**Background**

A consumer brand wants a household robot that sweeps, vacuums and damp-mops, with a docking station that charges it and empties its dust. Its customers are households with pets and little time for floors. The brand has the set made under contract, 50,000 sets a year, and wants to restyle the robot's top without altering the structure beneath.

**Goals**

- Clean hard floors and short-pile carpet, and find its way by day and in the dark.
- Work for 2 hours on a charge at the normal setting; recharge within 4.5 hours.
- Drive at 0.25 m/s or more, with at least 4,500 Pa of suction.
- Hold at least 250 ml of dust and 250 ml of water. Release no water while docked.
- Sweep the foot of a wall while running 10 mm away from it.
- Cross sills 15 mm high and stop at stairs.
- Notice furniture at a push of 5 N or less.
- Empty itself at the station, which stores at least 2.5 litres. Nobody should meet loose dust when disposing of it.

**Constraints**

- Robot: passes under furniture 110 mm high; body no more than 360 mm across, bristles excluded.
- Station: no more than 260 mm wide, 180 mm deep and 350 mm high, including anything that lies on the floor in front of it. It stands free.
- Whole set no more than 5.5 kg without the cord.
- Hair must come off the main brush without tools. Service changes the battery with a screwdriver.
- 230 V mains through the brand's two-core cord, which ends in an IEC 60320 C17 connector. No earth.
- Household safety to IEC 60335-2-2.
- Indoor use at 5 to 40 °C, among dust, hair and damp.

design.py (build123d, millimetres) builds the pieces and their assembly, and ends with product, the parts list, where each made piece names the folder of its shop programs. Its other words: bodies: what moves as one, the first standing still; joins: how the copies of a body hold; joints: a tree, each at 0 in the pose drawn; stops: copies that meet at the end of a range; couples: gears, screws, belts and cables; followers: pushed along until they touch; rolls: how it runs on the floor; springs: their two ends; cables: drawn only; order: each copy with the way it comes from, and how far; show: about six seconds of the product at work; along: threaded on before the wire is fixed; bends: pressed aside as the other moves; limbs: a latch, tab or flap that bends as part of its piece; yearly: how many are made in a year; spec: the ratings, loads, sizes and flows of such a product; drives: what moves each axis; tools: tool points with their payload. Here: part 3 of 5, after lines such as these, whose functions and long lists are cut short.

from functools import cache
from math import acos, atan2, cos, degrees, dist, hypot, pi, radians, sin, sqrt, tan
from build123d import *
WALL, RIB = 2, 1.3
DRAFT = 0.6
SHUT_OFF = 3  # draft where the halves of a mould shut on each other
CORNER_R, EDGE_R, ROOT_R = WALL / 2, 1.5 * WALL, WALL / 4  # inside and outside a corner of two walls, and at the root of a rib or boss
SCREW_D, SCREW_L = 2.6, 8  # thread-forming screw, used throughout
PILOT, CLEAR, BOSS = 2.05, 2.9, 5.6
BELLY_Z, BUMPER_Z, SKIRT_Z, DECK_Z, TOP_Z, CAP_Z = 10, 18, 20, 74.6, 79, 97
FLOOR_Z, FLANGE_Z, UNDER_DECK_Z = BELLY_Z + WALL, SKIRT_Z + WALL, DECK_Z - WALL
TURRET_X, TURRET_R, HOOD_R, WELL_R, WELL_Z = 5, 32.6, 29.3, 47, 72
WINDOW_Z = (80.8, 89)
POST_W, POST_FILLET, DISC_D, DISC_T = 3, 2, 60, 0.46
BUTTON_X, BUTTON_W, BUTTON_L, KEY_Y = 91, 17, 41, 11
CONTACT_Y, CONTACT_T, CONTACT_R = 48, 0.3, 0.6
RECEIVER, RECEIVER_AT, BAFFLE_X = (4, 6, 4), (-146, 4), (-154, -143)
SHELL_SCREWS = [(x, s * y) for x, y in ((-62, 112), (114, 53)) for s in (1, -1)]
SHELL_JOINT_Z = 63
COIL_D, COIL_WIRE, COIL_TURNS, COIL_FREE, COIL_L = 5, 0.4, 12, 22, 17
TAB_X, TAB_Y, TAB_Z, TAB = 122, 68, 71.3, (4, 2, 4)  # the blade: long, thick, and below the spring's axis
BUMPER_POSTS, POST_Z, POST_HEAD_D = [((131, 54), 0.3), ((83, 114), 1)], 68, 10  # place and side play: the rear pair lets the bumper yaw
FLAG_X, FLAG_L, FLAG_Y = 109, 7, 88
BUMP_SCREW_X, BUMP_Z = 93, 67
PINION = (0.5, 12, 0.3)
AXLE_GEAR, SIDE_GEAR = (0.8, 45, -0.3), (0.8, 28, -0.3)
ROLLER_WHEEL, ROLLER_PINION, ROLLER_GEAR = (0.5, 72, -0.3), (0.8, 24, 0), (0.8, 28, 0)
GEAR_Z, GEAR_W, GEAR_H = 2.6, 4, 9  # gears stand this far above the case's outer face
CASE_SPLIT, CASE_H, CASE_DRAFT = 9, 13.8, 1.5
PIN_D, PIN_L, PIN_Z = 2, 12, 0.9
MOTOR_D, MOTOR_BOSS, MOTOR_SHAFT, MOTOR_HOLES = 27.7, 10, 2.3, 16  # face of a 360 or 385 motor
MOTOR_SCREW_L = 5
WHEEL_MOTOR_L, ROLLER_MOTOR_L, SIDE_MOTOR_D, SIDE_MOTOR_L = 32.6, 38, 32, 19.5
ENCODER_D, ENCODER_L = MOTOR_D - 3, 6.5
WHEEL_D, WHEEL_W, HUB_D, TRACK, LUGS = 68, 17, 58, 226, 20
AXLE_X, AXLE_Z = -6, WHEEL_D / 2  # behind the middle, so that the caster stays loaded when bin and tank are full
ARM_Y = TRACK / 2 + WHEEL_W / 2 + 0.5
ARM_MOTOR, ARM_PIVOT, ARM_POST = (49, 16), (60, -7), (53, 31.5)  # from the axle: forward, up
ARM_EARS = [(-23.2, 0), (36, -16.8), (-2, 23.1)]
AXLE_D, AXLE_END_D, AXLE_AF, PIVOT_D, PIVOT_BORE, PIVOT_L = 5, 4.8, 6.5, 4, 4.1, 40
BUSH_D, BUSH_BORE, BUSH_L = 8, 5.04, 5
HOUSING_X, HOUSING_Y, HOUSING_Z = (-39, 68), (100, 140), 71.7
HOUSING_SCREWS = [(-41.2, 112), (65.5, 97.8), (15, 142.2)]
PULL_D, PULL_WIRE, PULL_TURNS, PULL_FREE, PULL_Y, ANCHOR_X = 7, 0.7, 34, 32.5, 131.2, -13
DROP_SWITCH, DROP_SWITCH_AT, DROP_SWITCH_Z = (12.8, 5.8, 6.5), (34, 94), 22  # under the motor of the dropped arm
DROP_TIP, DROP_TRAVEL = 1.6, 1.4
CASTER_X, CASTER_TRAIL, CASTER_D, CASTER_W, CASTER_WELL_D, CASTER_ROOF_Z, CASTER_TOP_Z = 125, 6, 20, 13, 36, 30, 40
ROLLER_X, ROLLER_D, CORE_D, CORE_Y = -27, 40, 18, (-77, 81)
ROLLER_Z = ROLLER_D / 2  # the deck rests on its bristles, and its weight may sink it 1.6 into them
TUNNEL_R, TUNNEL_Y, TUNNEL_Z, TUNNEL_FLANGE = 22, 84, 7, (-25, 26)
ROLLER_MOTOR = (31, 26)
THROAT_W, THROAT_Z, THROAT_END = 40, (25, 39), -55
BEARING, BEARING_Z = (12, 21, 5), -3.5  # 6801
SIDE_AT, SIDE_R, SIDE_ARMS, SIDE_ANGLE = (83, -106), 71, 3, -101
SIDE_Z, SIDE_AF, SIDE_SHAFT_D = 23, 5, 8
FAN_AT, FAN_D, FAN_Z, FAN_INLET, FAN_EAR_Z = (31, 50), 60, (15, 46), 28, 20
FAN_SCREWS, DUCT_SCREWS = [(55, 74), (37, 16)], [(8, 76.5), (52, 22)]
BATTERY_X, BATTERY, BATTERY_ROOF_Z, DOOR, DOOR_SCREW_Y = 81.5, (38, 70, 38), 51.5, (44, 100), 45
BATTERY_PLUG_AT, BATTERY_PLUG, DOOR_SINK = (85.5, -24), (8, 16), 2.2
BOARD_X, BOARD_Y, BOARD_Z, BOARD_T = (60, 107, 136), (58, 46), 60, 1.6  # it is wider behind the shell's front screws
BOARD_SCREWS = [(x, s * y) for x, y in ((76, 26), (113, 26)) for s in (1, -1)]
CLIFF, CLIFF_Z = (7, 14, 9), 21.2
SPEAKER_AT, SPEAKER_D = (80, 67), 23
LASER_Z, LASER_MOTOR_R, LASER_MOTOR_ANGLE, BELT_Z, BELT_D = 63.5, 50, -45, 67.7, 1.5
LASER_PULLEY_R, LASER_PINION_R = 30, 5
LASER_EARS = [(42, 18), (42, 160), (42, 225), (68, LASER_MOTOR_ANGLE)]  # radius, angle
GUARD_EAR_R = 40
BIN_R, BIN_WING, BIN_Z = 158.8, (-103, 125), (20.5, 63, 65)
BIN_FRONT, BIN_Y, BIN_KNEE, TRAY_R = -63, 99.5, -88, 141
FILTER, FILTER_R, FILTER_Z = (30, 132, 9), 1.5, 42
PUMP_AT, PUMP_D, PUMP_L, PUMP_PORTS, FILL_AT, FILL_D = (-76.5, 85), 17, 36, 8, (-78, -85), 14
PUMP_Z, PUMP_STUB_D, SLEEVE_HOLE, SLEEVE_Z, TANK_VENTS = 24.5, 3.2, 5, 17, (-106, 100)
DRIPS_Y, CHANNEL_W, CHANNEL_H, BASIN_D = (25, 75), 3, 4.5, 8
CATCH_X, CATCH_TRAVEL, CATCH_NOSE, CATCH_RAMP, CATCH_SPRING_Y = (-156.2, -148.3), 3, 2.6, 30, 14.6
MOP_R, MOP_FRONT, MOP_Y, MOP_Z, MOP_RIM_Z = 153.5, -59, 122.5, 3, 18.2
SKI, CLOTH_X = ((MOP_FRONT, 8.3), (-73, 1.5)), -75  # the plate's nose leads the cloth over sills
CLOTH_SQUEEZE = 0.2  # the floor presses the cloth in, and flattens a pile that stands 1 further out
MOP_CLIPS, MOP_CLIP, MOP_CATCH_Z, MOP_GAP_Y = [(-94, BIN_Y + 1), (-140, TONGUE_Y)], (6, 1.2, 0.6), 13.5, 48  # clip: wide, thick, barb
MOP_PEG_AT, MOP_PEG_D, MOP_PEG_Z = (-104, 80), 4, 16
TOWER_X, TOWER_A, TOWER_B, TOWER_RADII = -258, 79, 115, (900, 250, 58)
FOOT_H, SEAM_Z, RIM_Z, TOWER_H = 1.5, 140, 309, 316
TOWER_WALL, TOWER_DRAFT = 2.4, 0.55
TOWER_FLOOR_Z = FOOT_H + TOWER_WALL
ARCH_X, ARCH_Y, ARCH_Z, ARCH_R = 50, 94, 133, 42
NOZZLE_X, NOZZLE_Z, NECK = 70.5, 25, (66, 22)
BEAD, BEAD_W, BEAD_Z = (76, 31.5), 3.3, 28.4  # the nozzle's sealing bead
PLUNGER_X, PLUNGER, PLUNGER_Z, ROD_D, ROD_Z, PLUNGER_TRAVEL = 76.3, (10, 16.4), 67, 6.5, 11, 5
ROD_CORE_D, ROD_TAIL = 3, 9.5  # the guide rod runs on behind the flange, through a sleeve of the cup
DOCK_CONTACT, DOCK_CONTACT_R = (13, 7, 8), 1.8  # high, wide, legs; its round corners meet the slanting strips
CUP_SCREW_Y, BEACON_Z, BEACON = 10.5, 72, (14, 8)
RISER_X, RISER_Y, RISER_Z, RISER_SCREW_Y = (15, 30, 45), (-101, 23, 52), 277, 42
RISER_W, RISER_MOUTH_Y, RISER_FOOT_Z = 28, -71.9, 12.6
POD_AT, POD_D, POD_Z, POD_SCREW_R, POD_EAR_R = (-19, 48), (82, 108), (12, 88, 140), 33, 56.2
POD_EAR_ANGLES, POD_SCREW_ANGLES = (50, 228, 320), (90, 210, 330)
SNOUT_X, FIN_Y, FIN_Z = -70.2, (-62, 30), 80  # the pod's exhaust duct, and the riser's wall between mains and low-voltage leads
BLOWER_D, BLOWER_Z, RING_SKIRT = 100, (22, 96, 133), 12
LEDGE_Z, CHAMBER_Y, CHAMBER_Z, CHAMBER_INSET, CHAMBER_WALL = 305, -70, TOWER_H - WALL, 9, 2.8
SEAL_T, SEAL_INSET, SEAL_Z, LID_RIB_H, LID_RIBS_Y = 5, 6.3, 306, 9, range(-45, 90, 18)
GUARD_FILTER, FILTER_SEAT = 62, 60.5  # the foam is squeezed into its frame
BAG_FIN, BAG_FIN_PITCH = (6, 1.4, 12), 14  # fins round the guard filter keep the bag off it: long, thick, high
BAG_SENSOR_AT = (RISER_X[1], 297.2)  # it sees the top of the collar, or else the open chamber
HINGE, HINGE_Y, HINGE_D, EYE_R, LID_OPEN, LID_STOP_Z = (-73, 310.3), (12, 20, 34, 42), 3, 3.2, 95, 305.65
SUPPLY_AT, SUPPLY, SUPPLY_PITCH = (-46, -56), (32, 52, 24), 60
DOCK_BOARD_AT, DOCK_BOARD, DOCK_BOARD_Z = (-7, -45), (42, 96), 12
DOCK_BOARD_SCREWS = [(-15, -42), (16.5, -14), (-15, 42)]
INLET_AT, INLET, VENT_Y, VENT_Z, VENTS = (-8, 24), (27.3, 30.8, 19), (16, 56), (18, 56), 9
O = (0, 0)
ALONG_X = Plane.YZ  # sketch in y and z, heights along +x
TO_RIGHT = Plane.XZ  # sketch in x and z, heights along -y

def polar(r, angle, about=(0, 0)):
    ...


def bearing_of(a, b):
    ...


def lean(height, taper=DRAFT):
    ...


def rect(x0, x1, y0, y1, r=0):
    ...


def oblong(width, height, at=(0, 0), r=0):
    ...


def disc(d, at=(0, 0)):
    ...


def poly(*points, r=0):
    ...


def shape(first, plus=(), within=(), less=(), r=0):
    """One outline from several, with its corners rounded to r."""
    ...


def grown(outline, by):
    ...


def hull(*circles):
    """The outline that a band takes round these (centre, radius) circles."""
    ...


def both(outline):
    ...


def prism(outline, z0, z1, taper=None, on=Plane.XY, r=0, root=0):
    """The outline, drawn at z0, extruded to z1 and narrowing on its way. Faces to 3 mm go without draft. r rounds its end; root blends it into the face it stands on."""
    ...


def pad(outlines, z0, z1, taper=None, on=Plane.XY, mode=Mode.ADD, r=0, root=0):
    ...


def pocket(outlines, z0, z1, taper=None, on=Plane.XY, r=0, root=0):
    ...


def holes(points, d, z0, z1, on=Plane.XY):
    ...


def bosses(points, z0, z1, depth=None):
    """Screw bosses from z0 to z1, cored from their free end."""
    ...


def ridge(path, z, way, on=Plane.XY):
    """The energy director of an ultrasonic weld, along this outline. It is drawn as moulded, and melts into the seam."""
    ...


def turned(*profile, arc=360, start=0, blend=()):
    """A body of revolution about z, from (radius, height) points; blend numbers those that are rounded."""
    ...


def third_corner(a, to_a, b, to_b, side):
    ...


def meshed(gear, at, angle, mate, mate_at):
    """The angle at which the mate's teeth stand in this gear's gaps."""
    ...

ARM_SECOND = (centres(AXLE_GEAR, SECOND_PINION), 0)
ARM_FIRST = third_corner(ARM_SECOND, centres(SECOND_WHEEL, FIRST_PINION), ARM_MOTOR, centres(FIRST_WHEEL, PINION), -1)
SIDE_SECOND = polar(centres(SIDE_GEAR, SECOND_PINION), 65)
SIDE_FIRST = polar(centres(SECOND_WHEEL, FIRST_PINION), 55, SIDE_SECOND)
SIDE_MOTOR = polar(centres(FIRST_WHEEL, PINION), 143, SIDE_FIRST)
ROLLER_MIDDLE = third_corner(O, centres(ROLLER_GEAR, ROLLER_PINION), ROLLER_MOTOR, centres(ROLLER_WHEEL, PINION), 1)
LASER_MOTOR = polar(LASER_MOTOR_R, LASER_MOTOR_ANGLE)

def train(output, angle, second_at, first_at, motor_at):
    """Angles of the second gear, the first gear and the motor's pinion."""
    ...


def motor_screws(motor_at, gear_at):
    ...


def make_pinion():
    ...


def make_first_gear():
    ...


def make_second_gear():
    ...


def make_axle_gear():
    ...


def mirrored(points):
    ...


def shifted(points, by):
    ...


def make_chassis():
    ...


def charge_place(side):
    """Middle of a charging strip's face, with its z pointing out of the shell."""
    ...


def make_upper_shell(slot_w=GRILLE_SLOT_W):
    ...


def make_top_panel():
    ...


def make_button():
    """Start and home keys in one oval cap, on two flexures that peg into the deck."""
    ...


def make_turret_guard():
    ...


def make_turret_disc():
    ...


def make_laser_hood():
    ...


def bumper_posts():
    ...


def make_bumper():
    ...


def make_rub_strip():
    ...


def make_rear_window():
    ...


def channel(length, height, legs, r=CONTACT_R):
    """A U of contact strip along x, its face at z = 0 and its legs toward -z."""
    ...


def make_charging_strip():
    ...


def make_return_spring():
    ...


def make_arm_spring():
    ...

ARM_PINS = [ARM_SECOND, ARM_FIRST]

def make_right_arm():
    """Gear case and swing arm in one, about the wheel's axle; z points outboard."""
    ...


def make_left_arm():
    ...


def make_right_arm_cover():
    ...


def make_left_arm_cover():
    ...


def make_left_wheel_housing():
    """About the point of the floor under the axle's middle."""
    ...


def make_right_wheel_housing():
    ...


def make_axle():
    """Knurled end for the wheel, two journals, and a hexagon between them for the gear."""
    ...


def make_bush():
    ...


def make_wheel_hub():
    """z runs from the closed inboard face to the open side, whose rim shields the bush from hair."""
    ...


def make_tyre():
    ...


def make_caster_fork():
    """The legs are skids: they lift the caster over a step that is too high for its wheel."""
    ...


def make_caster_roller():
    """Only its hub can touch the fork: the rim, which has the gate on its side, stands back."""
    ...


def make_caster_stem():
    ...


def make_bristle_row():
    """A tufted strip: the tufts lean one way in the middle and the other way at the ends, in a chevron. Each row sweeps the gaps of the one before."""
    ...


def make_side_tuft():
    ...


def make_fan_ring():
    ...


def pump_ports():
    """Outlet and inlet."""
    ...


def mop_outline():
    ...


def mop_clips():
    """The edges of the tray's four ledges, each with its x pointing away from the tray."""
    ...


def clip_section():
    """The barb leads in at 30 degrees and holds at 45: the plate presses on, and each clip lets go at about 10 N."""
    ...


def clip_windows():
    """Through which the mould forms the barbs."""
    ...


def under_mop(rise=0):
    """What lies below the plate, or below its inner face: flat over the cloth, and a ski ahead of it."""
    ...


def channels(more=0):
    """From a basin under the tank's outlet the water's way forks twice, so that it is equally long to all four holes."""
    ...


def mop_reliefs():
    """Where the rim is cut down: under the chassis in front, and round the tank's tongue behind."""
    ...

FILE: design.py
def make_mop_plate():
    """Two pegs take the cloth's drag, and four clips hold it up to the tray."""
    floor, holes_x, (wide, thick, _) = MOP_Z + WALL, pump_ports()[0][0] - 2 * (CHANNEL_W + RIB), MOP_CLIP
    barb = clip_section()
    with BuildPart() as part:
        pad(mop_outline(), MOP_RIM_Z, SKI[1][1])
        add([under_mop(), prism(grown(mop_outline(), -WALL), MOP_RIM_Z, floor, r=CORNER_R) - under_mop(WALL)], mode=Mode.SUBTRACT)
        add(mop_reliefs(), mode=Mode.SUBTRACT)
        # ribs under the tank, the water's way, pegs and clips
        pad([rect(-126, holes_x - 6, y - 0.8, y + 0.8) for y in (-62, 0, 62)], floor, FLOOR_Z, root=ROOT_R)
        pad(both(oblong(9, 1.6, (-71.5, 62))), floor, FLOOR_Z)
        pad(channels(RIB), floor, floor + CHANNEL_H)
        pocket(channels(), floor + CHANNEL_H, floor)
        holes(mirrored([(holes_x, y) for y in DRIPS_Y]), 1.5, MOP_Z, floor)
        add([Pos(*p) * turned((0, floor), (MOP_PEG_D / 2 + 0.1, floor), (MOP_PEG_D / 2, MOP_PEG_Z - 0.8), (MOP_PEG_D / 2 - 0.6, MOP_PEG_Z), (0, MOP_PEG_Z)) for p in mirrored([MOP_PEG_AT])])
        for place in mop_clips():
            add(place * prism(rect(0.05, 0.2 + thick, -wide / 2 - 0.3, wide / 2 + 0.3), floor, barb[-1][1]))
            add(place * prism(poly(*barb, (0.6, barb[-1][1]), (0.6, barb[0][1])), 0.3 - wide / 2, wide / 2 - 0.3, 0, TO_RIGHT))
        add(clip_windows(), mode=Mode.SUBTRACT)
    return part.part


def make_mop_cloth():
    with BuildPart() as part:
        pad(shape(grown(mop_outline(), 1.5), within=[rect(-170, CLOTH_X, -140, 140)]), -CLOTH_SQUEEZE, MOP_Z, 0)
    return part.part


# ======== Tower, about its own middle ========


@cache
def tower_plan(inset=0):
    """The plan at the seam: bowed faces and large corners."""
    face, end, corner = TOWER_RADII
    quarter = third_corner((TOWER_A - face, 0), face - corner, (0, TOWER_B - end), end - corner, 1)
    on_face = polar(corner - inset, bearing_of((TOWER_A - face, 0), quarter), quarter)
    on_end = polar(corner - inset, bearing_of((0, TOWER_B - end), quarter), quarter)
    with BuildSketch() as sketch:
        with BuildLine():
            ThreePointArc((on_face[0], -on_face[1]), (TOWER_A - inset, 0), on_face)
            ThreePointArc(on_end, (0, TOWER_B - inset), (-on_end[0], on_end[1]))
            ThreePointArc((-on_face[0], on_face[1]), (inset - TOWER_A, 0), (-on_face[0], -on_face[1]))
            ThreePointArc((-on_end[0], -on_end[1]), (0, inset - TOWER_B), (on_end[0], -on_end[1]))
            for sx, sy in ((1, 1), (-1, 1), (-1, -1), (1, -1)):
                ThreePointArc(*((sx * x, sy * y) for x, y in (on_face, polar(corner - inset, 45, quarter), on_end)))
        make_face()
    return sketch.face()


TOP_INSET = round(lean(RIM_Z - SEAM_Z, TOWER_DRAFT), 2)


def arch_outline(more=0):
    half = ARCH_Y + more
    return poly((-half - 2, -60), (half + 2, -60), (half - 1, ARCH_Z + more), (-half + 1, ARCH_Z + more), r=ARCH_R + more)


def arch_cutter():
    return prism(arch_outline(), TOWER_A + 5, ARCH_X, 1, ALONG_X, r=TOWER_WALL / 2)


def behind_wall(z):
    """The inner face of the docking wall, which leans with its draft."""
    return ARCH_X - WALL - (ARCH_Z - z) * tan(radians(TOWER_DRAFT))


@cache
def base_room():
    wall = poly((behind_wall(-70), -70), (100, -70), (100, 140), (behind_wall(140), 140))
    with BuildPart() as part:
        pad(tower_plan(TOWER_WALL), SEAM_Z, TOWER_FLOOR_Z, TOWER_DRAFT)
        add(prism(arch_outline(TOWER_WALL - 0.3), 40, 100, 0, ALONG_X) & prism(wall, -120, 120, 0, TO_RIGHT), mode=Mode.SUBTRACT)
        # blunts the core where the recess meets the outer wall
        pocket(poly((ARCH_X + 2, 0), (TOWER_A, 0), (TOWER_A, ARCH_Z - ARCH_R + 8), (ARCH_X + 5, ARCH_Z - ARCH_R + 8)), -120, 120, 0, TO_RIGHT)
        fillet(part.edges().group_by(Axis.Z)[0], TOWER_WALL / 2)
        brow = part.edges().filter_by(GeomType.LINE, reverse=True).filter_by_position(Axis.Z, ARCH_Z - ARCH_R / 2, SEAM_Z - 1)
        fillet(brow.filter_by_position(Axis.X, ARCH_X + 10, TOWER_A), TOWER_WALL / 2)
    return part.solid()


def plunger_outline(more=0):
    rod = (0, ROD_Z)
    return shape(oblong(PLUNGER[0] + 2 * more, PLUNGER[1] + 2 * more, O, 2 + more), plus=[disc(ROD_D + 2 * more, rod), rect(-2.4 - more, 2.4 + more, 0, ROD_Z)])


CUP_SCREWS = [(s * CONTACT_Y + k * CUP_SCREW_Y, PLUNGER_Z) for s in (1, -1) for k in (1, -1)]
RISER_SCREWS = [(RISER_SCREW_Y * s, NOZZLE_Z) for s in (1, -1)]


def front_holes():
    return [oblong(NECK[0] + 0.4, NECK[1] + 0.4, (0, NOZZLE_Z), 6.2), oblong(BEACON[0], BEACON[1], (0, BEACON_Z), 1),
            *(Pos(s * CONTACT_Y, PLUNGER_Z) * plunger_outline(0.15) for s in (1, -1)), *(disc(CLEAR, p) for p in CUP_SCREWS + RISER_SCREWS)]


def rear_holes():
    pitch = (VENT_Y[1] - VENT_Y[0]) / (VENTS - 1)
    return [oblong(INLET[0] + 0.2, INLET[1] + 0.2, INLET_AT, 1), *(rect(VENT_Y[0] + k * pitch - 1.2, VENT_Y[0] + k * pitch + 1.2, *VENT_Z, 1) for k in range(VENTS))]


POD_SCREWS = [polar(POD_SCREW_R, a) for a in POD_SCREW_ANGLES]
POD_CABLE = polar(POD_D[0] / 2 + 5, -75)
POD_EARS = [polar(POD_EAR_R, a) for a in POD_EAR_ANGLES]
SUPPLY_SCREWS = [(0, s * SUPPLY_PITCH / 2) for s in (1, -1)]


def make_tower_base():
    with BuildPart() as part:
        pad(tower_plan(), SEAM_Z, FOOT_H, TOWER_DRAFT)
        pad(tower_plan(1.35), SEAM_Z, SEAM_Z + 3)  # lip
        pocket(tower_plan(TOWER_WALL), SEAM_Z, SEAM_Z + 3)
        add([base_room(), arch_cutter()], mode=Mode.SUBTRACT)
        pocket(front_holes(), ARCH_X, ARCH_X - 4, 0, ALONG_X)
        pocket(rear_holes(), -TOWER_A - 1, -TOWER_A + 8, 0, ALONG_X)
        bosses(shifted(POD_SCREWS, POD_AT), TOWER_FLOOR_Z, POD_Z[0])
        bosses(shifted(SUPPLY_SCREWS, SUPPLY_AT) + shifted(DOCK_BOARD_SCREWS, DOCK_BOARD_AT), TOWER_FLOOR_Z, DOCK_BOARD_Z)
        pad([rect(RISER_X[0] + 2, RISER_X[2] - 4, y - 0.8, y + 0.8) for y in (-75, -40, 10)], TOWER_FLOOR_Z, RISER_FOOT_Z, root=ROOT_R)
    return part.part


def hinge_lugs():
    return both(rect(HINGE[0] - EYE_R - 0.05, HINGE[0] + EYE_R + 0.05, HINGE_Y[1] + 0.2, HINGE_Y[2] - 0.2))


@cache
def chamber_plan(inset=0):
    with BuildSketch() as sketch:
        add(shape(tower_plan(CHAMBER_INSET + TOP_INSET + inset), within=[rect(-100, 100, CHAMBER_Y + inset, 150)]))
        fillet(sketch.vertices().group_by(Axis.Y)[0], 8 - inset)
    return sketch.face()


def make_tower_shell():
    with BuildPart() as part:
        pad(tower_plan(), SEAM_Z + 0.4, RIM_Z, TOWER_DRAFT)
        pocket(tower_plan(TOWER_WALL), SEAM_Z, LEDGE_Z - WALL, TOWER_DRAFT, r=CORNER_R)
        pocket(tower_plan(1.2), SEAM_Z, SEAM_Z + 3)
        # ledge for the bag chamber, and the lid's hinge
        pocket(tower_plan(WALL + TOP_INSET), RIM_Z, LEDGE_Z)
        pocket(shape(chamber_plan(-0.3), plus=[oblong(CLIFF[1] + 4, 16, (BAG_SENSOR_AT[0], CHAMBER_Y), 2)]), LEDGE_Z, LEDGE_Z - WALL)
        pocket(rect(-100, HINGE[0] + 3.5, -90, 90), RIM_Z, LID_STOP_Z)  # the open lid leans on this edge
        pad(hinge_lugs(), LEDGE_Z, HINGE[1], 0.5)
        for way in (1, -1):
            pad(disc(2 * EYE_R, HINGE), way * (HINGE_Y[1] + 0.3), way * (HINGE_Y[2] - 0.3), 0, TO_RIGHT)
        holes([HINGE], HINGE_D + 0.15, -HINGE_Y[2], HINGE_Y[2], TO_RIGHT)
    return part.part


def lid_notches():
    """Room for the lugs, and a way in for the pins."""
    notches = both(rect(-90, HINGE[0] + EYE_R + 1, HINGE_Y[1] - 0.3, HINGE_Y[2] + 0.3)) + both(rect(-90, HINGE[0] + 5, HINGE_Y[3] - 0.2, 78))
    return [prism(notch, HINGE[1] - EYE_R - 0.5, TOWER_H - WALL, SHUT_OFF) for notch in notches]


def make_tower_lid():
    """Lies on the bag chamber's rim. Its ribs carry the full suction, 400 N; its skirt backs the seal. A knuckle stands on either side of each lug."""
    low, under = RIM_Z + 0.4, TOWER_H - WALL
    knuckle = shape(disc(2 * EYE_R, HINGE), plus=[poly((HINGE[0] - EYE_R, HINGE[1]), (HINGE[0] + EYE_R, HINGE[1]), (HINGE[0] + EYE_R + 0.1, under), (HINGE[0] - EYE_R, under))])
    with BuildPart() as part:
        pad(tower_plan(TOP_INSET), low, TOWER_H, 1)
        fillet(part.edges().group_by(Axis.Z)[-1], 1.5)
        pocket(tower_plan(TOP_INSET + WALL), low, under, r=CORNER_R)
        for way in (1, -1):
            pad(knuckle, way * HINGE_Y[0], way * (HINGE_Y[3] + 1), 0, TO_RIGHT)
        add(lid_notches(), mode=Mode.SUBTRACT)
        for way in (1, -1):
            holes([HINGE], HINGE_D - 0.04, way * (HINGE_Y[0] - 1), way * (HINGE_Y[3] + 1), TO_RIGHT)
        pad(chamber_plan(SEAL_INSET), under, under - LID_RIB_H, root=ROOT_R)
        pocket(chamber_plan(SEAL_INSET + RIB), under - LID_RIB_H, under, r=ROOT_R)
        skirt = prism(chamber_plan(SEAL_INSET + RIB / 2), under, under - LID_RIB_H, 0)
        add([prism(oblong(200, RIB + 2 * lean(LID_RIB_H), (0, y)), under, under - LID_RIB_H, root=ROOT_R) & skirt for y in LID_RIBS_Y])
    return part.part


def make_lid_seal():
    """Wipes into the bag chamber, wholly below its lead-in, and so also keeps the lid shut."""
    with BuildPart() as part:
        pad(shape(chamber_plan(SEAL_INSET - SEAL_T - 0.1), less=[chamber_plan(SEAL_INSET)]), 0, SEAL_T, 0)
    return part.part


RISER_MID = (RISER_X[0] + RISER_X[2]) / 2
CHAMBER_FLOOR_Z = POD_Z[2] + CHAMBER_WALL
INLET_WALL_Y = CHAMBER_Y + CHAMBER_WALL + lean(LEDGE_Z - RISER_Z, TOWER_DRAFT)


def chamber_windows():
    """The riser's inlet, and the bag sensor's seat."""
    return [oblong(RISER_X[2] - RISER_X[0] - 2 * WALL, 24, (RISER_MID, RISER_Z), 2), oblong(CLIFF[1] + 0.1, CLIFF[0] + 0.1, BAG_SENSOR_AT)]

def make_bag_chamber():
    filter_seat = oblong(FILTER_SEAT, FILTER_SEAT, POD_AT, 13)
    fins = [oblong(*BAG_FIN[:2], ((FILTER_SEAT + BAG_FIN[0]) / 2, k * BAG_FIN_PITCH)) for k in (-1, 0, 1)]
    with BuildPart() as part:
        pad(chamber_plan(), LEDGE_Z, POD_Z[2], TOWER_DRAFT)
        pad(chamber_plan(), LEDGE_Z + WALL, CHAMBER_Z)
        pad(shape(tower_plan(WALL + TOP_INSET + 0.4), within=[rect(HINGE[0] + EYE_R + 0.6, 100, -150, 150)]), LEDGE_Z, LEDGE_Z + WALL)
        pocket(chamber_plan(CHAMBER_WALL - 0.09), CHAMBER_Z, CHAMBER_FLOOR_Z, TOWER_DRAFT, r=CHAMBER_WALL / 2)
        pocket(chamber_plan(CHAMBER_WALL - 1.2), CHAMBER_Z, CHAMBER_Z - 2.4, 30)  # leads the lid's seal in
        pocket([oblong(3.4, 2 * sqrt(27**2 - (6 * k) ** 2), (POD_AT[0] + 6 * k, POD_AT[1]), 1.2) for k in range(-4, 5)], POD_Z[2], CHAMBER_FLOOR_Z)
        pad([oblong(96, 1.4, (0, y)) for y in (-50, -25)] + [oblong(1.4, 70, (44, 35))], CHAMBER_FLOOR_Z, CHAMBER_FLOOR_Z + 6)
        pad(shape(grown(filter_seat, 1.5), less=[filter_seat]), CHAMBER_FLOOR_Z, CHAMBER_FLOOR_Z + 4)  # frames the guard filter
        pad([Pos(*POD_AT) * Rot(0, 0, 90 * k) * fin for k in range(4) for fin in fins], CHAMBER_FLOOR_Z, CHAMBER_FLOOR_Z + BAG_FIN[2])
        holes(shifted(POD_EARS, POD_AT), CLEAR, POD_Z[2], CHAMBER_FLOOR_Z)
        pocket(chamber_windows(), -CHAMBER_Y + 1, -CHAMBER_Y - 5, 0, TO_RIGHT)
    return part.part


COLLAR, COLLAR_GAP = (46, 50, 2), 2.1  # the bag's collar: wide, high, thick; the room for its gasket


def collar_rebate():
    wide, high, thick = COLLAR
    return prism(rect(-wide / 2 - 0.5, wide / 2 + 0.5, -high / 2 - 0.2, high), 0, COLLAR_GAP + thick + 0.25, SHUT_OFF)


def make_collar_holder():
    """A rebated U on the chamber's wall, down which the bag's collar slides over its gasket."""
    wide, high, thick = COLLAR
    with BuildPart() as part:
        pad(shape(rect(-wide / 2 - 3, wide / 2 + 3, -high / 2 - 3, high / 2, 1.5), less=[rect(-wide / 2 + 3, wide / 2 - 3, -high / 2 + 3, high)]), 0, COLLAR_GAP + thick + 2)
        add(collar_rebate(), mode=Mode.SUBTRACT)
    return part.part


def make_guard_filter():
    with BuildPart() as part:
        pad(oblong(GUARD_FILTER, GUARD_FILTER, O, 14), 0, 6, 0)
    return part.part


def make_exhaust_filter():
    with BuildPart() as part:
        pad(oblong(VENT_Y[1] - VENT_Y[0] + 8, VENT_Z[1] - VENT_Z[0] + 8, O, 3), 0, 6, 0)
    return part.part


def snout(more=0):
    """From the motor's room to the vents, so that no exhaust passes the board."""
    return prism(rect(VENT_Y[0] - more, VENT_Y[1] + more, VENT_Z[0] - more, VENT_Z[1] + more, 2 + more), SNOUT_X - POD_AT[0] - (not more), -20, -DRAFT if more else DRAFT, ALONG_X).moved(Pos(0, -POD_AT[1], 0))


def pod_room():
    """Round the motor, below its fan."""
    return prism(disc(POD_D[0] - 2 * WALL + 0.04), POD_Z[1] + WALL, POD_Z[0] + WALL, r=CORNER_R, root=EDGE_R)


def make_motor_pod():
    low, step, top = POD_Z
    with BuildPart() as part:
        pad(disc(POD_D[1]), top, step, r=EDGE_R)
        pad(disc(POD_D[0]), step, low, r=EDGE_R, root=CORNER_R)
        pad([disc(BOSS + 1, p) for p in POD_EARS], top, top - 9)
        add(snout(WALL))
        fillet(part.edges(Select.NEW), ROOT_R)
        pocket(disc(POD_D[1] - 2 * WALL), top, step + WALL, r=CORNER_R)
        add([pod_room(), snout()], mode=Mode.SUBTRACT)
        pad(disc(46), low + WALL, low + WALL + 3, root=ROOT_R)
        holes([O], 42, low + WALL + 3, low + WALL)
        holes(POD_EARS, PILOT, top, top - 7.5)
        holes(POD_SCREWS, CLEAR, low, low + WALL)
        holes([POD_CABLE], 6, step, step + WALL)
    return part.part


def make_motor_cushion():
    with BuildPart() as part:
        pad(disc(41.8), 0, 16)
        pocket(disc(30), 16, BLOWER_Z[0] - POD_Z[0] - WALL)
        pocket(disc(16), 16, 0)
    return part.part


def make_motor_ring():
    """A cap on the fan's housing: it centres the motor and seals it to the bag chamber."""
    gap, r = POD_Z[2] - BLOWER_Z[2], BLOWER_D / 2
    with BuildPart() as part:
        add(turned((r - 1, -RING_SKIRT), (r + 1.6, -RING_SKIRT), (r + 1.6, 2.5), (39, 2.5), (38.5, gap + 1.4), (35.5, gap + 1.4), (35, 2.5), (28, 2.5), (28, 0), (r - 1, 0)))
    return part.part


def riser_outline(less=0, end=RISER_Y[2]):
    """The duct seen from the front: across from the nozzle, up the tower's own right side, and in to the bag."""
    half, out = RISER_W / 2 - less, RISER_Y[0]
    inner, mouth = out + RISER_W - 4 - less, RISER_MOUTH_Y + 8 - less
    corners = [(end - less, RISER_FOOT_Z + less), (end - less, NOZZLE_Z + half), (inner, NOZZLE_Z + half), (inner, RISER_Z - half), (mouth, RISER_Z - half),
               (mouth, RISER_Z + half), (out + less, RISER_Z + half), (out + less, RISER_FOOT_Z + less)]
    with BuildSketch() as sketch:
        add(poly(*corners))
        fillet(sketch.vertices().filter_by(lambda corner: abs(corner.X - inner) < 0.01), CORNER_R + less)
        fillet(sketch.vertices().group_by(Axis.X)[0], 24 - less)
        fillet(sketch.vertices().group_by(Axis.X)[-1], 8.5 - less)
    return sketch.face()


def riser_mouth():
    """Beyond the flat face on which the gasket lies."""
    return prism(rect(RISER_MOUTH_Y, 200, RISER_Z - RISER_W, RISER_Z + RISER_W), RISER_X[0] - 1, RISER_X[2] + 1, 0, ALONG_X)


def make_riser_back():
    """Shallow at its left end, where it passes the motor pod. Lugs round its edge locate the front half for welding."""
    back, split, front = RISER_X
    out, inner, top = RISER_Y[0], RISER_Y[0] + RISER_W - 4, NOZZLE_Z + RISER_W / 2
    lugs = [*(oblong(3, 8, (y, z)) for y in (out, inner) for z in (100, 230)), *(oblong(8, 3, (y, z)) for y in (-68, 39) for z in (RISER_FOOT_Z, top))]
    with BuildPart() as part:
        pad([riser_outline(), *lugs, rect(*FIN_Y, top - 1, FIN_Z, 1)], split, split - WALL, on=ALONG_X)
        pad([shape(lug, less=[grown(riser_outline(), 0.1)]) for lug in lugs], split, split + WALL, on=ALONG_X)
        pad(riser_outline(0, RISER_Y[1]), split - WALL, back, on=ALONG_X, r=EDGE_R)
        add(prism(riser_outline(0, RISER_Y[1]), split - WALL, back, on=ALONG_X, r=EDGE_R, root=CORNER_R) & prism(rect(*FIN_Y, RISER_FOOT_Z + 5, FIN_Z), split, split - 2 * WALL, 0, ALONG_X))  # the fin's root
        pocket(riser_outline(WALL, RISER_Y[1]), split, back + WALL, on=ALONG_X, r=CORNER_R)
        add(ridge(riser_outline(WALL / 2), split, 1, ALONG_X))
        add(riser_mouth(), mode=Mode.SUBTRACT)
    return part.part


def make_riser_front():
    back, split, front = RISER_X
    neck = oblong(*NECK, (0, NOZZLE_Z), 6)
    with BuildPart() as part:
        pad(riser_outline(), split, front, on=ALONG_X)
        pocket(riser_outline(WALL), split, front - WALL, on=ALONG_X, r=CORNER_R)
        add(riser_mouth(), mode=Mode.SUBTRACT)
        pad([disc(BOSS + 0.6, p) for p in RISER_SCREWS], front, behind_wall(NOZZLE_Z - 3), on=ALONG_X)
        pad([disc(BOSS, p) for p in RISER_SCREWS], front - WALL, front - 5, on=ALONG_X)
        pad(neck, front, ARCH_X + 10, on=ALONG_X)
        pocket(grown(neck, -2.1), ARCH_X + 10, front - WALL, on=ALONG_X)
        holes(RISER_SCREWS, PILOT, ARCH_X, front - 3.8, ALONG_X)
    return part.part


def make_riser_gasket():
    with BuildPart() as part:
        pad(shape(oblong(RISER_X[2] - RISER_X[0] + 3, 31, O, 2), less=[oblong(RISER_X[2] - RISER_X[0] - 2 * WALL, 24, O, 2)]), 0, 3)
    return part.part


NOZZLE_FOLDS = [(-0.2, 0), (-0.2, 10.8), (6, 14.3), (1.6, 16.4), (6, NOZZLE_X - ARCH_X - 2)]


def nozzle_ring(more, z):
    return Plane.XY.offset(z) * oblong(NECK[0] + 2 * more, NECK[1] + 2 * more, O, 6 + more)


def make_nozzle():
    """A sleeve on the riser's neck, with two folds. They press a stiff bead, hollowed to the bin's curve, round the bin's port."""
    (more, face), middle = NOZZLE_FOLDS[-1], (0, BEAD_Z - NOZZLE_Z)
    with BuildPart() as part:
        loft([nozzle_ring(more + 2, z) for more, z in NOZZLE_FOLDS], ruled=True)
        loft([nozzle_ring(more, z) for more, z in NOZZLE_FOLDS], ruled=True, mode=Mode.SUBTRACT)
        pad(nozzle_ring(more + 2, 0), face, face + 1.5)
        pad(oblong(*BEAD, middle, 11), face + 1.5, face + 8)
        pocket(oblong(BEAD[0] - 2 * BEAD_W, BEAD[1] - 2 * BEAD_W, middle, 11 - BEAD_W), face + 8, face)
        pocket(disc(2 * BIN_R, (0, NOZZLE_X - ARCH_X + BIN_R)), -30, 30, 0, TO_RIGHT)
    return part.part


PLUNGER_BACK = round(behind_wall(PLUNGER_Z - 13) - WALL, 1)
CUP_DEPTH = WALL + PLUNGER_TRAVEL
SPRING_SEAT = COIL_L - PLUNGER_TRAVEL
CONTACT_X = PLUNGER_X + DOCK_CONTACT_R + CONTACT_T


def make_plunger():
    """Carries a charging contact, with a guide rod above it; z points at the robot."""
    length, (high, wide, legs) = PLUNGER_X - PLUNGER_BACK, DOCK_CONTACT
    with BuildPart() as part:
        pad(shape(oblong(PLUNGER[0] + 3, PLUNGER[1] + 3, O, 2), plus=[plunger_outline()]), 0, WALL)
        pad(plunger_outline(), WALL, length - 1.5, 0.5)
        pad(grown(oblong(*PLUNGER, O, 2), -0.3), length - 1.5, length)
        pocket(oblong(wide + 0.9, high + 1.2, O, ROOT_R), 0, SPRING_SEAT, 0.5)
        pocket([rect(s * 0.7, s * (wide / 2 + 0.33), -high / 2 - 0.5, high / 2 + 0.5, ROOT_R) for s in (1, -1)], SPRING_SEAT, length - WALL, 0.5)
        pocket(disc(ROD_CORE_D, (0, ROD_Z)), 0, length - 4, 0.5)
        pad(shape(disc(ROD_D, (0, ROD_Z)), less=[hull(((0, ROD_Z), ROD_CORE_D / 2), (O, ROD_CORE_D / 2))]), 0, -ROD_TAIL, 0.5)  # the tail is open below
        pocket([rect(s * (wide / 2 - CONTACT_T + 0.12), s * (wide / 2 + 0.15), -high / 2 - 0.06, high / 2 + 0.06) for s in (1, -1)], length - WALL, length)
    return part.part


def make_dock_contact():
    with BuildPart() as part:
        channel(*DOCK_CONTACT, DOCK_CONTACT_R)
    return part.part


def make_plunger_cup():
    """Screwed behind the docking wall: it guides the plunger's flange and the tail of its rod, ends its travel and seats its spring."""
    room = shape(oblong(PLUNGER[0] + 3.5, PLUNGER[1] + 3.5, O, 2), plus=[plunger_outline(0.3)])
    with BuildPart() as part:
        pad(shape(grown(room, 1.7), plus=[disc(BOSS + 0.4, (s * CUP_SCREW_Y, 0)) for s in (1, -1)]), 0, -CUP_DEPTH - WALL)
        pad(disc(ROD_D + 3.2, (0, ROD_Z)), -CUP_DEPTH - WALL, -ROD_TAIL - WALL, DRAFT)
        pocket(room, 0, -CUP_DEPTH)
        pocket(disc(ROD_D + 0.2, (0, ROD_Z)), -CUP_DEPTH, -ROD_TAIL - WALL)
        pad(disc(COIL_D - 1.2), -CUP_DEPTH, -CUP_DEPTH + 2.5)
        holes([(s * CUP_SCREW_Y, 0) for s in (1, -1)], PILOT, 0, -CUP_DEPTH)
        holes([(0, -5.5)], 2.6, -CUP_DEPTH, -CUP_DEPTH - WALL)
    return part.part


def make_main_board():
    with BuildPart() as part:
        pad(shape(rect(*BOARD_X[:2], -BOARD_Y[0], BOARD_Y[0]), plus=[rect(*BOARD_X[1:], -BOARD_Y[1], BOARD_Y[1])], r=2), 0, BOARD_T)
        holes(BOARD_SCREWS, 2.7, 0, BOARD_T)
    return part.part


def make_tower_board():
    with BuildPart() as part:
        pad(oblong(*DOCK_BOARD, O, 2), 0, BOARD_T)
        holes(DOCK_BOARD_SCREWS, 2.7, 0, BOARD_T)
    return part.part


# ======== Bought parts and units ========


def make_screw():
    with BuildPart() as part:
        add(turned((0, -SCREW_L), (0.25, -SCREW_L), (SCREW_D / 2, 2.08 - SCREW_L), (SCREW_D / 2, 0), (2.45, 0), (2.45, 1.25), (1.65, 2.16), (0, 2.16)))
        pocket([oblong(2.4, 0.6), oblong(0.6, 2.4)], 2.16, 1)
    return part.part


def make_flange_screw():
    with BuildPart() as part:
        add(make_screw())
        pad(disc(POST_HEAD_D), 0, 0.7)
    return part.part


def make_motor_screw():
    with BuildPart() as part:
        add(turned((0, -MOTOR_SCREW_L), (0.95, -MOTOR_SCREW_L), (1.25, 0.3 - MOTOR_SCREW_L), (1.25, 0), (2.5, 0), (2.5, 0.94), (1.45, 2.1), (0, 2.1)))
        pocket([oblong(2.4, 0.6), oblong(0.6, 2.4)], 2.1, 1)
    return part.part


def make_dowel(d, length):
    c = d / 10
    with BuildPart() as part:
        add(turned((0, 0), (d / 2 - c, 0), (d / 2, c), (d / 2, length - c), (d / 2 - c, length), (0, length)))
    return part.part


def make_motor(d, length, encoder=False):
    """The can, with its face at z = 0."""
    with BuildPart() as part:
        pad(disc(d), 0, -length, 0)
        pad(disc(MOTOR_BOSS), 0, WALL - 0.2)
        if encoder:
            pad(disc(ENCODER_D), -length, -length - ENCODER_L, 0)
        holes([(0, s * MOTOR_HOLES / 2) for s in (1, -1)], 2.5, 0, -4)
        holes([O], MOTOR_SHAFT + 0.06, WALL, -length + 1)
        holes([O], d - 9, -5, -length + 4)
    return part.part


def make_rotor(d, length, shaft):
    with BuildPart() as part:
        pad(disc(MOTOR_SHAFT), -length + 1.1, shaft, 0)
        pad(disc(d - 9.8), -5.1, -length + 4.1, 0)
    return part.part


def make_fan():
    low, high = FAN_Z
    ears = shifted(FAN_SCREWS, (-FAN_AT[0], -FAN_AT[1]))
    with BuildPart() as part:
        pad(disc(FAN_D), low, high, 0)
        pad(rect(-FAN_D / 2 + 0.5, -10, -36, 0), low + 12, high, 0)
        pad([hull((p, 3.4), (O, 10)) for p in ears], FAN_EAR_Z, FAN_EAR_Z + WALL)
        holes(ears, CLEAR, low, high)
        holes([O], FAN_D - 3, low + 13.5, high - 1.5)
        pocket(rect(-FAN_D / 2 + 2, -11.5, -37, 0), low + 13.5, high - 1.5, 0)
        holes([O], FAN_INLET - 2, high - WALL, high)
        holes([O], 3.06, low + 2, high)
    return part.part


def impeller(d, z0, z1, blades):
    pad(disc(d), z0, z0 + 1.5)
    pad([Rot(0, 0, 360 * k / blades) * poly((d / 5, 0), (d / 2 - 4, -d / 6), (d / 2 - 3.4, -d / 6 + 1), (d / 5, 1.2)) for k in range(blades)], z0 + 1.5, z1, 0)


def make_fan_impeller():
    with BuildPart() as part:
        impeller(FAN_D - 10, FAN_Z[0] + 13.6, FAN_Z[1] - 2.5, 9)
        pad(disc(3), FAN_Z[0] + 2.1, FAN_Z[0] + 14, 0)
    return part.part


def make_laser_base():
    ears = [polar(r, a) for r, a in LASER_EARS]
    with BuildPart() as part:
        pad(shape(hull((O, 33), (LASER_MOTOR, 13)), plus=[hull((p, 3.4), (polar(r - 14, a), 6)) for p, (r, a) in zip(ears, LASER_EARS)]), LASER_Z, LASER_Z + WALL)
        pad(disc(62), LASER_Z, LASER_Z - 8, 0)
        add(turned((12, LASER_Z), (15, LASER_Z), (15, WELL_Z), (17, WELL_Z), (17, WELL_Z + 1.5), (12, WELL_Z + 1.5)))  # 6806 bearing's seat
        holes(ears, CLEAR, LASER_Z, LASER_Z + WALL)
        holes([LASER_MOTOR], 6, LASER_Z, LASER_Z + WALL)
    return part.part


def make_laser_head():
    low, seat = LASER_Z + WALL + 0.3, WELL_Z + 1
    with BuildPart() as part:
        add(turned((15.05, low), (LASER_PULLEY_R + 1, low), (LASER_PULLEY_R + 1, BELT_Z - 0.9), (LASER_PULLEY_R, BELT_Z - 0.9), (LASER_PULLEY_R, BELT_Z + 0.9), (HOOD_R - 0.5, BELT_Z + 1.9),
                   (HOOD_R - 0.5, seat), (HOOD_R - 1.64, seat), (HOOD_R - 1.69, seat + 5), (0, seat + 5), (0, seat + 1), (17.2, seat + 1), (17.2, WELL_Z - 0.1), (15.05, WELL_Z - 0.1)))
        pad(oblong(38, 26, (0, 3), 3), seat + 5, WINDOW_Z[1] + 1, 0)  # laser and line camera
        pad([disc(6, (x, sum(WINDOW_Z) / 2)) for x in (-12, 11)], -16, -22, 0, TO_RIGHT)
    return part.part


def make_laser_motor():
    with BuildPart() as part:
        pad(disc(24.4), 0, -12.5, 0)
        holes([O], 2.06, 0, -11.5)
        holes([O], 17, -2, -10)
    return part.part


def make_laser_motor_rotor():
    z, r = BELT_Z - LASER_Z, LASER_PINION_R
    with BuildPart() as part:
        add(turned((0, -11.4), (1, -11.4), (1, -9.9), (8.2, -9.9), (8.2, -2.1), (1, -2.1), (1, z - 1.7), (r + 1, z - 1.7), (r + 1, z - 0.9), (r, z - 0.9), (r, z + 0.9), (r + 1, z + 0.9), (r + 1, z + 1.7), (0, z + 1.7)))
    return part.part


def make_laser_belt():
    inner = hull((O, LASER_PULLEY_R), (LASER_MOTOR, LASER_PINION_R))
    with BuildPart() as part:
        pad(shape(grown(inner, BELT_D), less=[inner]), -BELT_D / 2, BELT_D / 2)
    return part.part


def make_battery():
    with BuildPart() as part:
        pad(oblong(BATTERY[0], BATTERY[2], O, 9.4), -BATTERY[1] / 2, BATTERY[1] / 2, 0, TO_RIGHT)
    return part.part


def make_cliff_sensor():
    with BuildPart() as part:
        pad(oblong(*CLIFF[:2]), 0, CLIFF[2], 0)
        holes([(0, 3.2), (0, -3.2)], 4.4, 0, 2)
    return part.part


def make_bump_sensor():
    """A slotted light barrier, about its screw."""
    with BuildPart() as part:
        pad(rect(-3.5, FLAG_X - BUMP_SCREW_X - 0.5, -5, 5), 0, -WALL)
        pad(rect(7, FLAG_X - BUMP_SCREW_X - 0.5, -5, 5), -6, 2, 0)
        pocket(rect(9.5, 30, -1.8, 1.8), -7, 3, 0)
        holes([O], CLEAR, 0, -WALL)
    return part.part


def make_drop_switch():
    high = DROP_SWITCH[2]
    with BuildPart() as part:
        pad(oblong(*DROP_SWITCH[:2]), 0, high, 0)
        holes([O], 3.6, high - 2, high - 3 - DROP_TRAVEL)
        holes([O], 2.06, high - 2, high)
    return part.part


def make_drop_plunger():
    high, tip = DROP_SWITCH[2], DROP_SWITCH[2] + DROP_TIP
    with BuildPart() as part:
        add(turned((0, tip), (0.6, tip), (1, tip - 0.4), (1, high - 2), (1.6, high - 2), (1.6, high - 3), (0, high - 3)))
    return part.part


def make_bearing_ring(inner, outer):
    with BuildPart() as part:
        pad(shape(disc(outer), less=[disc(inner)]), 0, BEARING[2], 0)
        chamfer(part.edges().filter_by(GeomType.CIRCLE).filter_by(lambda edge: round(2 * edge.radius, 1) in BEARING[:2]), 0.3)
    return part.part


def block(width, depth, height, r=0):
    with BuildPart() as part:
        pad(oblong(width, depth, O, r), 0, height, 0)
    return part.part


def make_speaker():
    with BuildPart() as part:
        pad(disc(SPEAKER_D), 0, 3)
        pad(disc(13), 3, 6)
        holes([O], SPEAKER_D - 4, 0, 1)
    return part.part


def make_pump():
    with BuildPart() as part:
        pad(disc(PUMP_D), 0, 16, 0)
        pad(shape(disc(12), within=[oblong(10, 20)]), 16, PUMP_L, 0)
        for x, end in ((-PUMP_PORTS / 2, -8), (PUMP_PORTS / 2, -9.5)):
            pad(disc(PUMP_STUB_D, (x, 0)), 0, end, 0)
            holes([(x, 0)], 1.8, 3, end)
        pocket(oblong(PUMP_PORTS + 1.8, 1.8), 2, 4)
    return part.part


def make_filter():
    """Pleated paper in a frame, with a tab to pull it by."""
    deep, wide, high = FILTER[0] - 1.6, FILTER[1] - 1.6, FILTER[2]
    count = 44
    zigzag = [(-wide / 2 + 1 + k * (wide - 2) / count, 1 + (high - 2.6) * (k % 2)) for k in range(count + 1)]
    with BuildPart() as part:
        pad(shape(oblong(deep, wide), less=[oblong(deep - 3, wide - 3)]), 0, high, 0)
        pad(poly(*zigzag, *((y, z + 0.8) for y, z in reversed(zigzag))), -deep / 2 + 1, deep / 2 - 1, 0, ALONG_X)
        pad(rect(32, 50, -10, 2, 2), -deep / 2, -deep / 2 + 1.5, 0, ALONG_X)
    return part.part


def make_filter_edge():
    with BuildPart() as part:
        pad(shape(oblong(FILTER[0] + 0.7, FILTER[1] + 0.7, O, FILTER_R + 0.3), less=[oblong(FILTER[0] - 1.6, FILTER[1] - 1.6)]), 0, FILTER[2], 0)
    return part.part


def make_battery_connector():
    """Its sprung blades meet the pack's pads as the door closes."""
    with BuildPart() as part:
        pad(oblong(*BATTERY_PLUG, O, 1), 0, 5.5, 0)
        pad(grown(oblong(*BATTERY_PLUG, O, 1), 1.5), 0, FLOOR_Z + 1 + BATTERY[2] - BATTERY_ROOF_Z)
    return part.part


def make_blower():
    """The tower's mains vacuum motor, fan end up."""
    low, neck, top = BLOWER_Z
    with BuildPart() as part:
        add(turned((0, low), (14.9, low), (14.9, low + 12), (33, low + 16), (33, neck), (BLOWER_D / 2, neck), (BLOWER_D / 2, top - 4), (BLOWER_D / 2 - 4, top), (18, top), (18, top - 1.5),
                   (BLOWER_D / 2 - 5, top - 1.5), (BLOWER_D / 2 - 1.5, top - 5), (BLOWER_D / 2 - 1.5, neck + 10), (4.03, neck + 10), (4.03, neck - 4), (20, neck - 4), (20, low + 20), (4.03, low + 20), (4.03, low + 4), (0, low + 4)))
        holes([polar(41, 45 * k) for k in range(8)], 11, neck, neck + 10)
    return part.part


def make_blower_rotor():
    low, neck, top = BLOWER_Z
    with BuildPart() as part:
        impeller(BLOWER_D - 14, top - 15, top - 3, 9)
        pad(disc(8), low + 4.1, top - 14, 0)
        pad(disc(39), low + 20.1, neck - 4.1, 0)
    return part.part


def make_bag():
    """A fleece bag, full, with the collar that takes the riser's air."""
    low, top, (wide, high, thick) = CHAMBER_FLOOR_Z + 6, CHAMBER_Z - LID_RIB_H - 0.5, COLLAR
    wall = INLET_WALL_Y + COLLAR_GAP
    plan = lambda less: shape(chamber_plan(CHAMBER_WALL + 1.9 + less), within=[rect(-100, 100, wall + 4.6 + less, 150)])
    span, fin_top = FILTER_SEAT + 2 * BAG_FIN[0] + 1, CHAMBER_FLOOR_Z + BAG_FIN[2]
    drape = oblong(span, span, POD_AT, 22)  # where it lies on the fins
    with BuildPart() as part:
        pad(plan(0), low, top, 0)
        pad(oblong(30, 28, (RISER_MID, RISER_Z), 5), -wall - thick, -wall - 6, 0, TO_RIGHT)
        pad(oblong(wide, high, (RISER_MID, RISER_Z)), -wall, -wall - thick, 0, TO_RIGHT)
        pocket(plan(1), low + 1, top - 1, 0)
        pad(grown(drape, 1), low, fin_top + 1, 0)
        pocket(drape, low, fin_top, 0)
        pocket(chamber_windows()[0], -wall, -wall - 7, 0, TO_RIGHT)
    return part.part


def make_supply():
    with BuildPart() as part:
        pad(oblong(*SUPPLY[:2], O, 2), 0, SUPPLY[2], 0)
        pad(oblong(9, SUPPLY_PITCH + 7, O, 3), 0, WALL)
        holes(SUPPLY_SCREWS, CLEAR, 0, WALL)
    return part.part


def make_inlet():
    """IEC 60320 C18 inlet with its fuse drawer; the flange bears at z = 0."""
    with BuildPart() as part:
        pad(oblong(INLET[0] + 3, INLET[1] + 3, O, 2), 0, 1.2)
        pad(oblong(*INLET[:2], O, 1), 0, -INLET[2], 0)
        pad(poly((-INLET[0] / 2 - 0.6, -3), (INLET[0] / 2 + 0.6, -3), (INLET[0] / 2, -7), (-INLET[0] / 2, -7)), -4, 4, 0, TO_RIGHT)
        pocket(oblong(24, 16, (0, 5.4), 3), 1.2, -15, 0)
        pad([oblong(2, 4, (x, 5.4)) for x in (-7, 7)], -15, -2, 0)
        pocket(shape(oblong(23, 8.6, (0, -9.4), 1), less=[oblong(22, 7.6, (0, -9.4), 0.5)]), 1.2, 0)
    return part.part


def make_beacon():
    with BuildPart() as part:
        pad(oblong(BEACON[0] + 3, BEACON[1] + 3, O, 2), 0, 1.2)
        pad(oblong(BEACON[0] - 0.2, BEACON[1] - 0.2, O, 1), 0, -10, 0)
        pad(poly((-BEACON[0] / 2 - 0.5, -2.75), (BEACON[0] / 2 + 0.5, -2.75), (BEACON[0] / 2 - 0.2, -7), (-BEACON[0] / 2 + 0.2, -7)), -2, 2, 0, TO_RIGHT)
        pocket([oblong(3.2, 5, (x, 0), 0.5) for x in (-4.2, 0, 4.2)], 1.2, -6, 0)  # left, middle and right beam
    return part.part


def make_foot():
    with BuildPart() as part:
        pad(disc(14), 0, -FOOT_H)
    return part.part


# ======== Where things go ========


def facing(origin, x_dir, z_dir):
    return Plane(origin, x_dir=x_dir, z_dir=z_dir).location


X, Y, Z = (1, 0, 0), (0, 1, 0), (0, 0, 1)
BACK, RIGHT, DOWN = (-1, 0, 0), (0, -1, 0), (0, 0, -1)
HERE, OVER = Location(), Rot(180, 0, 0)
TOWER = Pos(TOWER_X, 0, 0)
TURRET = Pos(TURRET_X, 0, 0)
MODULES = Pos(AXLE_X, 0, 0)
ARMS = [(facing((AXLE_X, ARM_Y, AXLE_Z), X, Y), -1), (facing((AXLE_X, -ARM_Y, AXLE_Z), X, RIGHT), 1)]  # left, right: frame and hand
ROLLER_BOX = (facing((ROLLER_X, -TUNNEL_Y, ROLLER_Z), X, RIGHT), 1)
ROLLER_END = (facing((ROLLER_X, TUNNEL_Y, ROLLER_Z), X, Y), -1)
ROLLER = facing((ROLLER_X, CORE_Y[0], ROLLER_Z), X, Y)
SIDE_BOX = (Pos(*SIDE_AT, SIDE_Z), 1)
POD = TOWER * Pos(*POD_AT, 0)
SIDES = (1, -1)

ARM_ANGLES = train(AXLE_GEAR, 0, ARM_SECOND, ARM_FIRST, ARM_MOTOR)
SIDE_ANGLES = train(SIDE_GEAR, SIDE_ANGLE, SIDE_SECOND, SIDE_FIRST, SIDE_MOTOR)
IDLER_ANGLE = meshed(ROLLER_GEAR, O, 0, ROLLER_PINION, ROLLER_MIDDLE)
ROLLER_PINION_ANGLE = meshed(ROLLER_WHEEL, ROLLER_MIDDLE, IDLER_ANGLE, PINION, ROLLER_MOTOR)
PULL_Z = AXLE_Z + ARM_POST[1]
CATCH_MID = sum(CATCH_X) / 2
DUST_FRONT = Pos(BIN_FRONT - 2.5, 0, BIN_Z[1]) * Rot(0, DRAFT, 0) * Pos(0, 0, -BIN_Z[1])  # the dust chamber's front wall leans with its draft
INLET_FLAP = DUST_FRONT * facing((0, 0, THROAT_Z[1]), RIGHT, BACK)
INLET_WALL = TOWER * Pos(0, INLET_WALL_Y, RISER_Z) * Rot(TOWER_DRAFT, 0, 0) * facing((0, 0, 0), BACK, Y)


def seat(box, at, z, angle=0):
    """A place in a gearbox, from its own sketch coordinates."""
    frame, hand = box
    return frame * Pos(at[0], hand * at[1], z) * Rot(0, 0, hand * angle)


def on_dock(x, y, z):
    """A place in the tower, with its z pointing at the robot."""
    return TOWER * facing((x, y, z), Y, X)


def down(points, z):
    return [Pos(*p, z) for p in points]


def up(points, z):
    return [Pos(*p, z) * OVER for p in points]


if __name__ == "__main__":
    screw, motor_screw, gear_pin, bush, coil_spring = make_screw(), make_motor_screw(), make_dowel(PIN_D, PIN_L), make_bush(), make_return_spring()
    pinion, first_gear, second_gear, axle_gear = make_pinion(), make_first_gear(), make_second_gear(), make_axle_gear()
    wheel_motor, wheel_rotor = make_motor(MOTOR_D, WHEEL_MOTOR_L, encoder=True), make_rotor(MOTOR_D, WHEEL_MOTOR_L, 7.2)
    axle, hub, tyre, pivot_pin, arm_spring, drop_switch = make_axle(), make_wheel_hub(), make_tyre(), make_dowel(PIVOT_D, PIVOT_L), make_arm_spring(), make_drop_switch()
    bristles, tuft, fan_ring, cliff_sensor, bump_sensor, strip = make_bristle_row(), make_side_tuft(), make_fan_ring(), make_cliff_sensor(), make_bump_sensor(), make_charging_strip()
    plunger, contact, cup, foot, riser_gasket, hinge_pin = make_plunger(), make_dock_contact(), make_plunger_cup(), make_foot(), make_riser_gasket(), make_dowel(HINGE_D, HINGE_Y[3] - HINGE_Y[0])
    arm_aim, side_aim, roller_aim = bearing_of(ARM_MOTOR, ARM_FIRST), bearing_of(SIDE_MOTOR, SIDE_FIRST), bearing_of(ROLLER_MOTOR, ROLLER_MIDDLE)
    assembly = Compound(children=[
        HERE * make_chassis(),  # Chassis-1
        HERE * make_upper_shell(),  # Upper shell-1
        HERE * make_top_panel(),  # Top panel-1
        Pos(BUTTON_X, 0, 0) * make_button(),  # Button-1
        TURRET * make_turret_guard(),  # Turret guard-1
        TURRET * Pos(0, 0, CAP_Z - DISC_T) * make_turret_disc(),  # Turret disc-1
        *[TURRET * place * screw for place in down([polar(GUARD_EAR_R, 90 * k) for k in range(4)], WELL_Z + WALL)],  # Guard screw
        *[place * screw for place in up(SHELL_SCREWS, SHELL_JOINT_Z - WALL)],  # Shell screw
        HERE * make_rear_window(),  # Rear window-1
        *[place * block(*RECEIVER) for place in up(mirrored([RECEIVER_AT]), UNDER_DECK_Z)],  # Docking receiver
        *[charge_place(s).location * strip for s in SIDES],  # Charging strip
        HERE * make_bumper(),  # Bumper-1
        HERE * make_rub_strip(),  # Rub strip-1
        *[place * make_flange_screw() for place in up(bumper_posts(), POST_Z)],  # Bumper screw
        *[facing((TAB_X - COIL_L, s * TAB_Y, TAB_Z), Y, X) * coil_spring for s in SIDES],  # Bumper spring
        *[Pos(BUMP_SCREW_X, s * FLAG_Y, BUMP_Z) * bump_sensor for s in SIDES],  # Bumper sensor
        *[place * screw for place in up(mirrored([(BUMP_SCREW_X, FLAG_Y)]), BUMP_Z - WALL)],  # Sensor screw
        TURRET * make_laser_base(),  # Laser scanner base-1
        TURRET * make_laser_head(),  # Laser scanner head-1
        TURRET * make_laser_hood(),  # Laser hood-1
        TURRET * Pos(*LASER_MOTOR, LASER_Z) * make_laser_motor(),  # Laser motor-1
        TURRET * Pos(*LASER_MOTOR, LASER_Z) * make_laser_motor_rotor(),  # Laser motor pulley-1
        TURRET * Pos(0, 0, BELT_Z) * make_laser_belt(),  # Laser belt-1
        *[TURRET * place * screw for place in up([polar(r, a) for r, a in LASER_EARS], LASER_Z)],  # Laser screw
        MODULES * make_left_wheel_housing(),  # Left wheel housing-1
        MODULES * make_right_wheel_housing(),  # Right wheel housing-1
        ARMS[0][0] * make_left_arm(),  # Left arm-1
        ARMS[1][0] * make_right_arm(),  # Right arm-1
        ARMS[0][0] * make_left_arm_cover(),  # Left arm cover-1
        ARMS[1][0] * make_right_arm_cover(),  # Right arm cover-1

        *[seat(arm, p, CASE_SPLIT + WALL) * screw for arm in ARMS for p in ARM_EARS],  # Arm screw
        *[seat(arm, ARM_MOTOR, 0, arm_aim) * wheel_motor for arm in ARMS],  # Wheel motor
        *[seat(arm, ARM_MOTOR, 0) * wheel_rotor for arm in ARMS],  # Wheel motor rotor
        *[seat(arm, p, WALL) * motor_screw for arm in ARMS for p in motor_screws(ARM_MOTOR, ARM_FIRST)],  # Motor screw
        *[seat(arm, ARM_MOTOR, GEAR_Z, ARM_ANGLES[2]) * pinion for arm in ARMS],  # Pinion
        *[seat(arm, ARM_FIRST, GEAR_Z, ARM_ANGLES[1]) * first_gear for arm in ARMS],  # First gear
        *[seat(arm, ARM_SECOND, GEAR_Z, ARM_ANGLES[0]) * second_gear for arm in ARMS],  # Second gear
        *[seat(arm, O, GEAR_Z) * axle_gear for arm in ARMS],  # Axle gear
        *[seat(arm, p, PIN_Z) * gear_pin for arm in ARMS for p in ARM_PINS],  # Gear pin
        *[seat(arm, O, z) * bush for arm in ARMS for z in (WALL - BUSH_L, CASE_H - BUSH_L)],  # Bush
        *[seat(arm, O, 0) * axle for arm in ARMS],  # Axle
        *[seat(arm, O, -WHEEL_W - 0.5) * hub for arm in ARMS],  # Wheel hub
        *[seat(arm, O, -WHEEL_W - 0.5) * tyre for arm in ARMS],  # Tyre
        *[seat(arm, ARM_PIVOT, HOUSING_Y[0] - 0.2 - ARM_Y) * pivot_pin for arm in ARMS],  # Arm pivot pin
        *[MODULES * facing((ANCHOR_X, s * PULL_Y, PULL_Z), Y, X) * arm_spring for s in SIDES],  # Arm spring
        *[place * drop_switch for place in down(mirrored([DROP_SWITCH_AT]), DROP_SWITCH_Z)],  # Wheel drop switch
        *[place * make_drop_plunger() for place in down(mirrored([DROP_SWITCH_AT]), DROP_SWITCH_Z)],  # Wheel drop switch plunger
        *[MODULES * place * screw for place in up(mirrored(HOUSING_SCREWS), SKIRT_Z)],  # Housing screw
        Pos(CASTER_X, 0, 0) * make_caster_fork(),  # Caster fork-1
        Pos(CASTER_X, 0, CASTER_TOP_Z + 0.1) * make_caster_stem(),  # Caster stem-1
        facing((CASTER_X - CASTER_TRAIL, 0, CASTER_D / 2), X, Y) * make_caster_roller(),  # Caster wheel-1
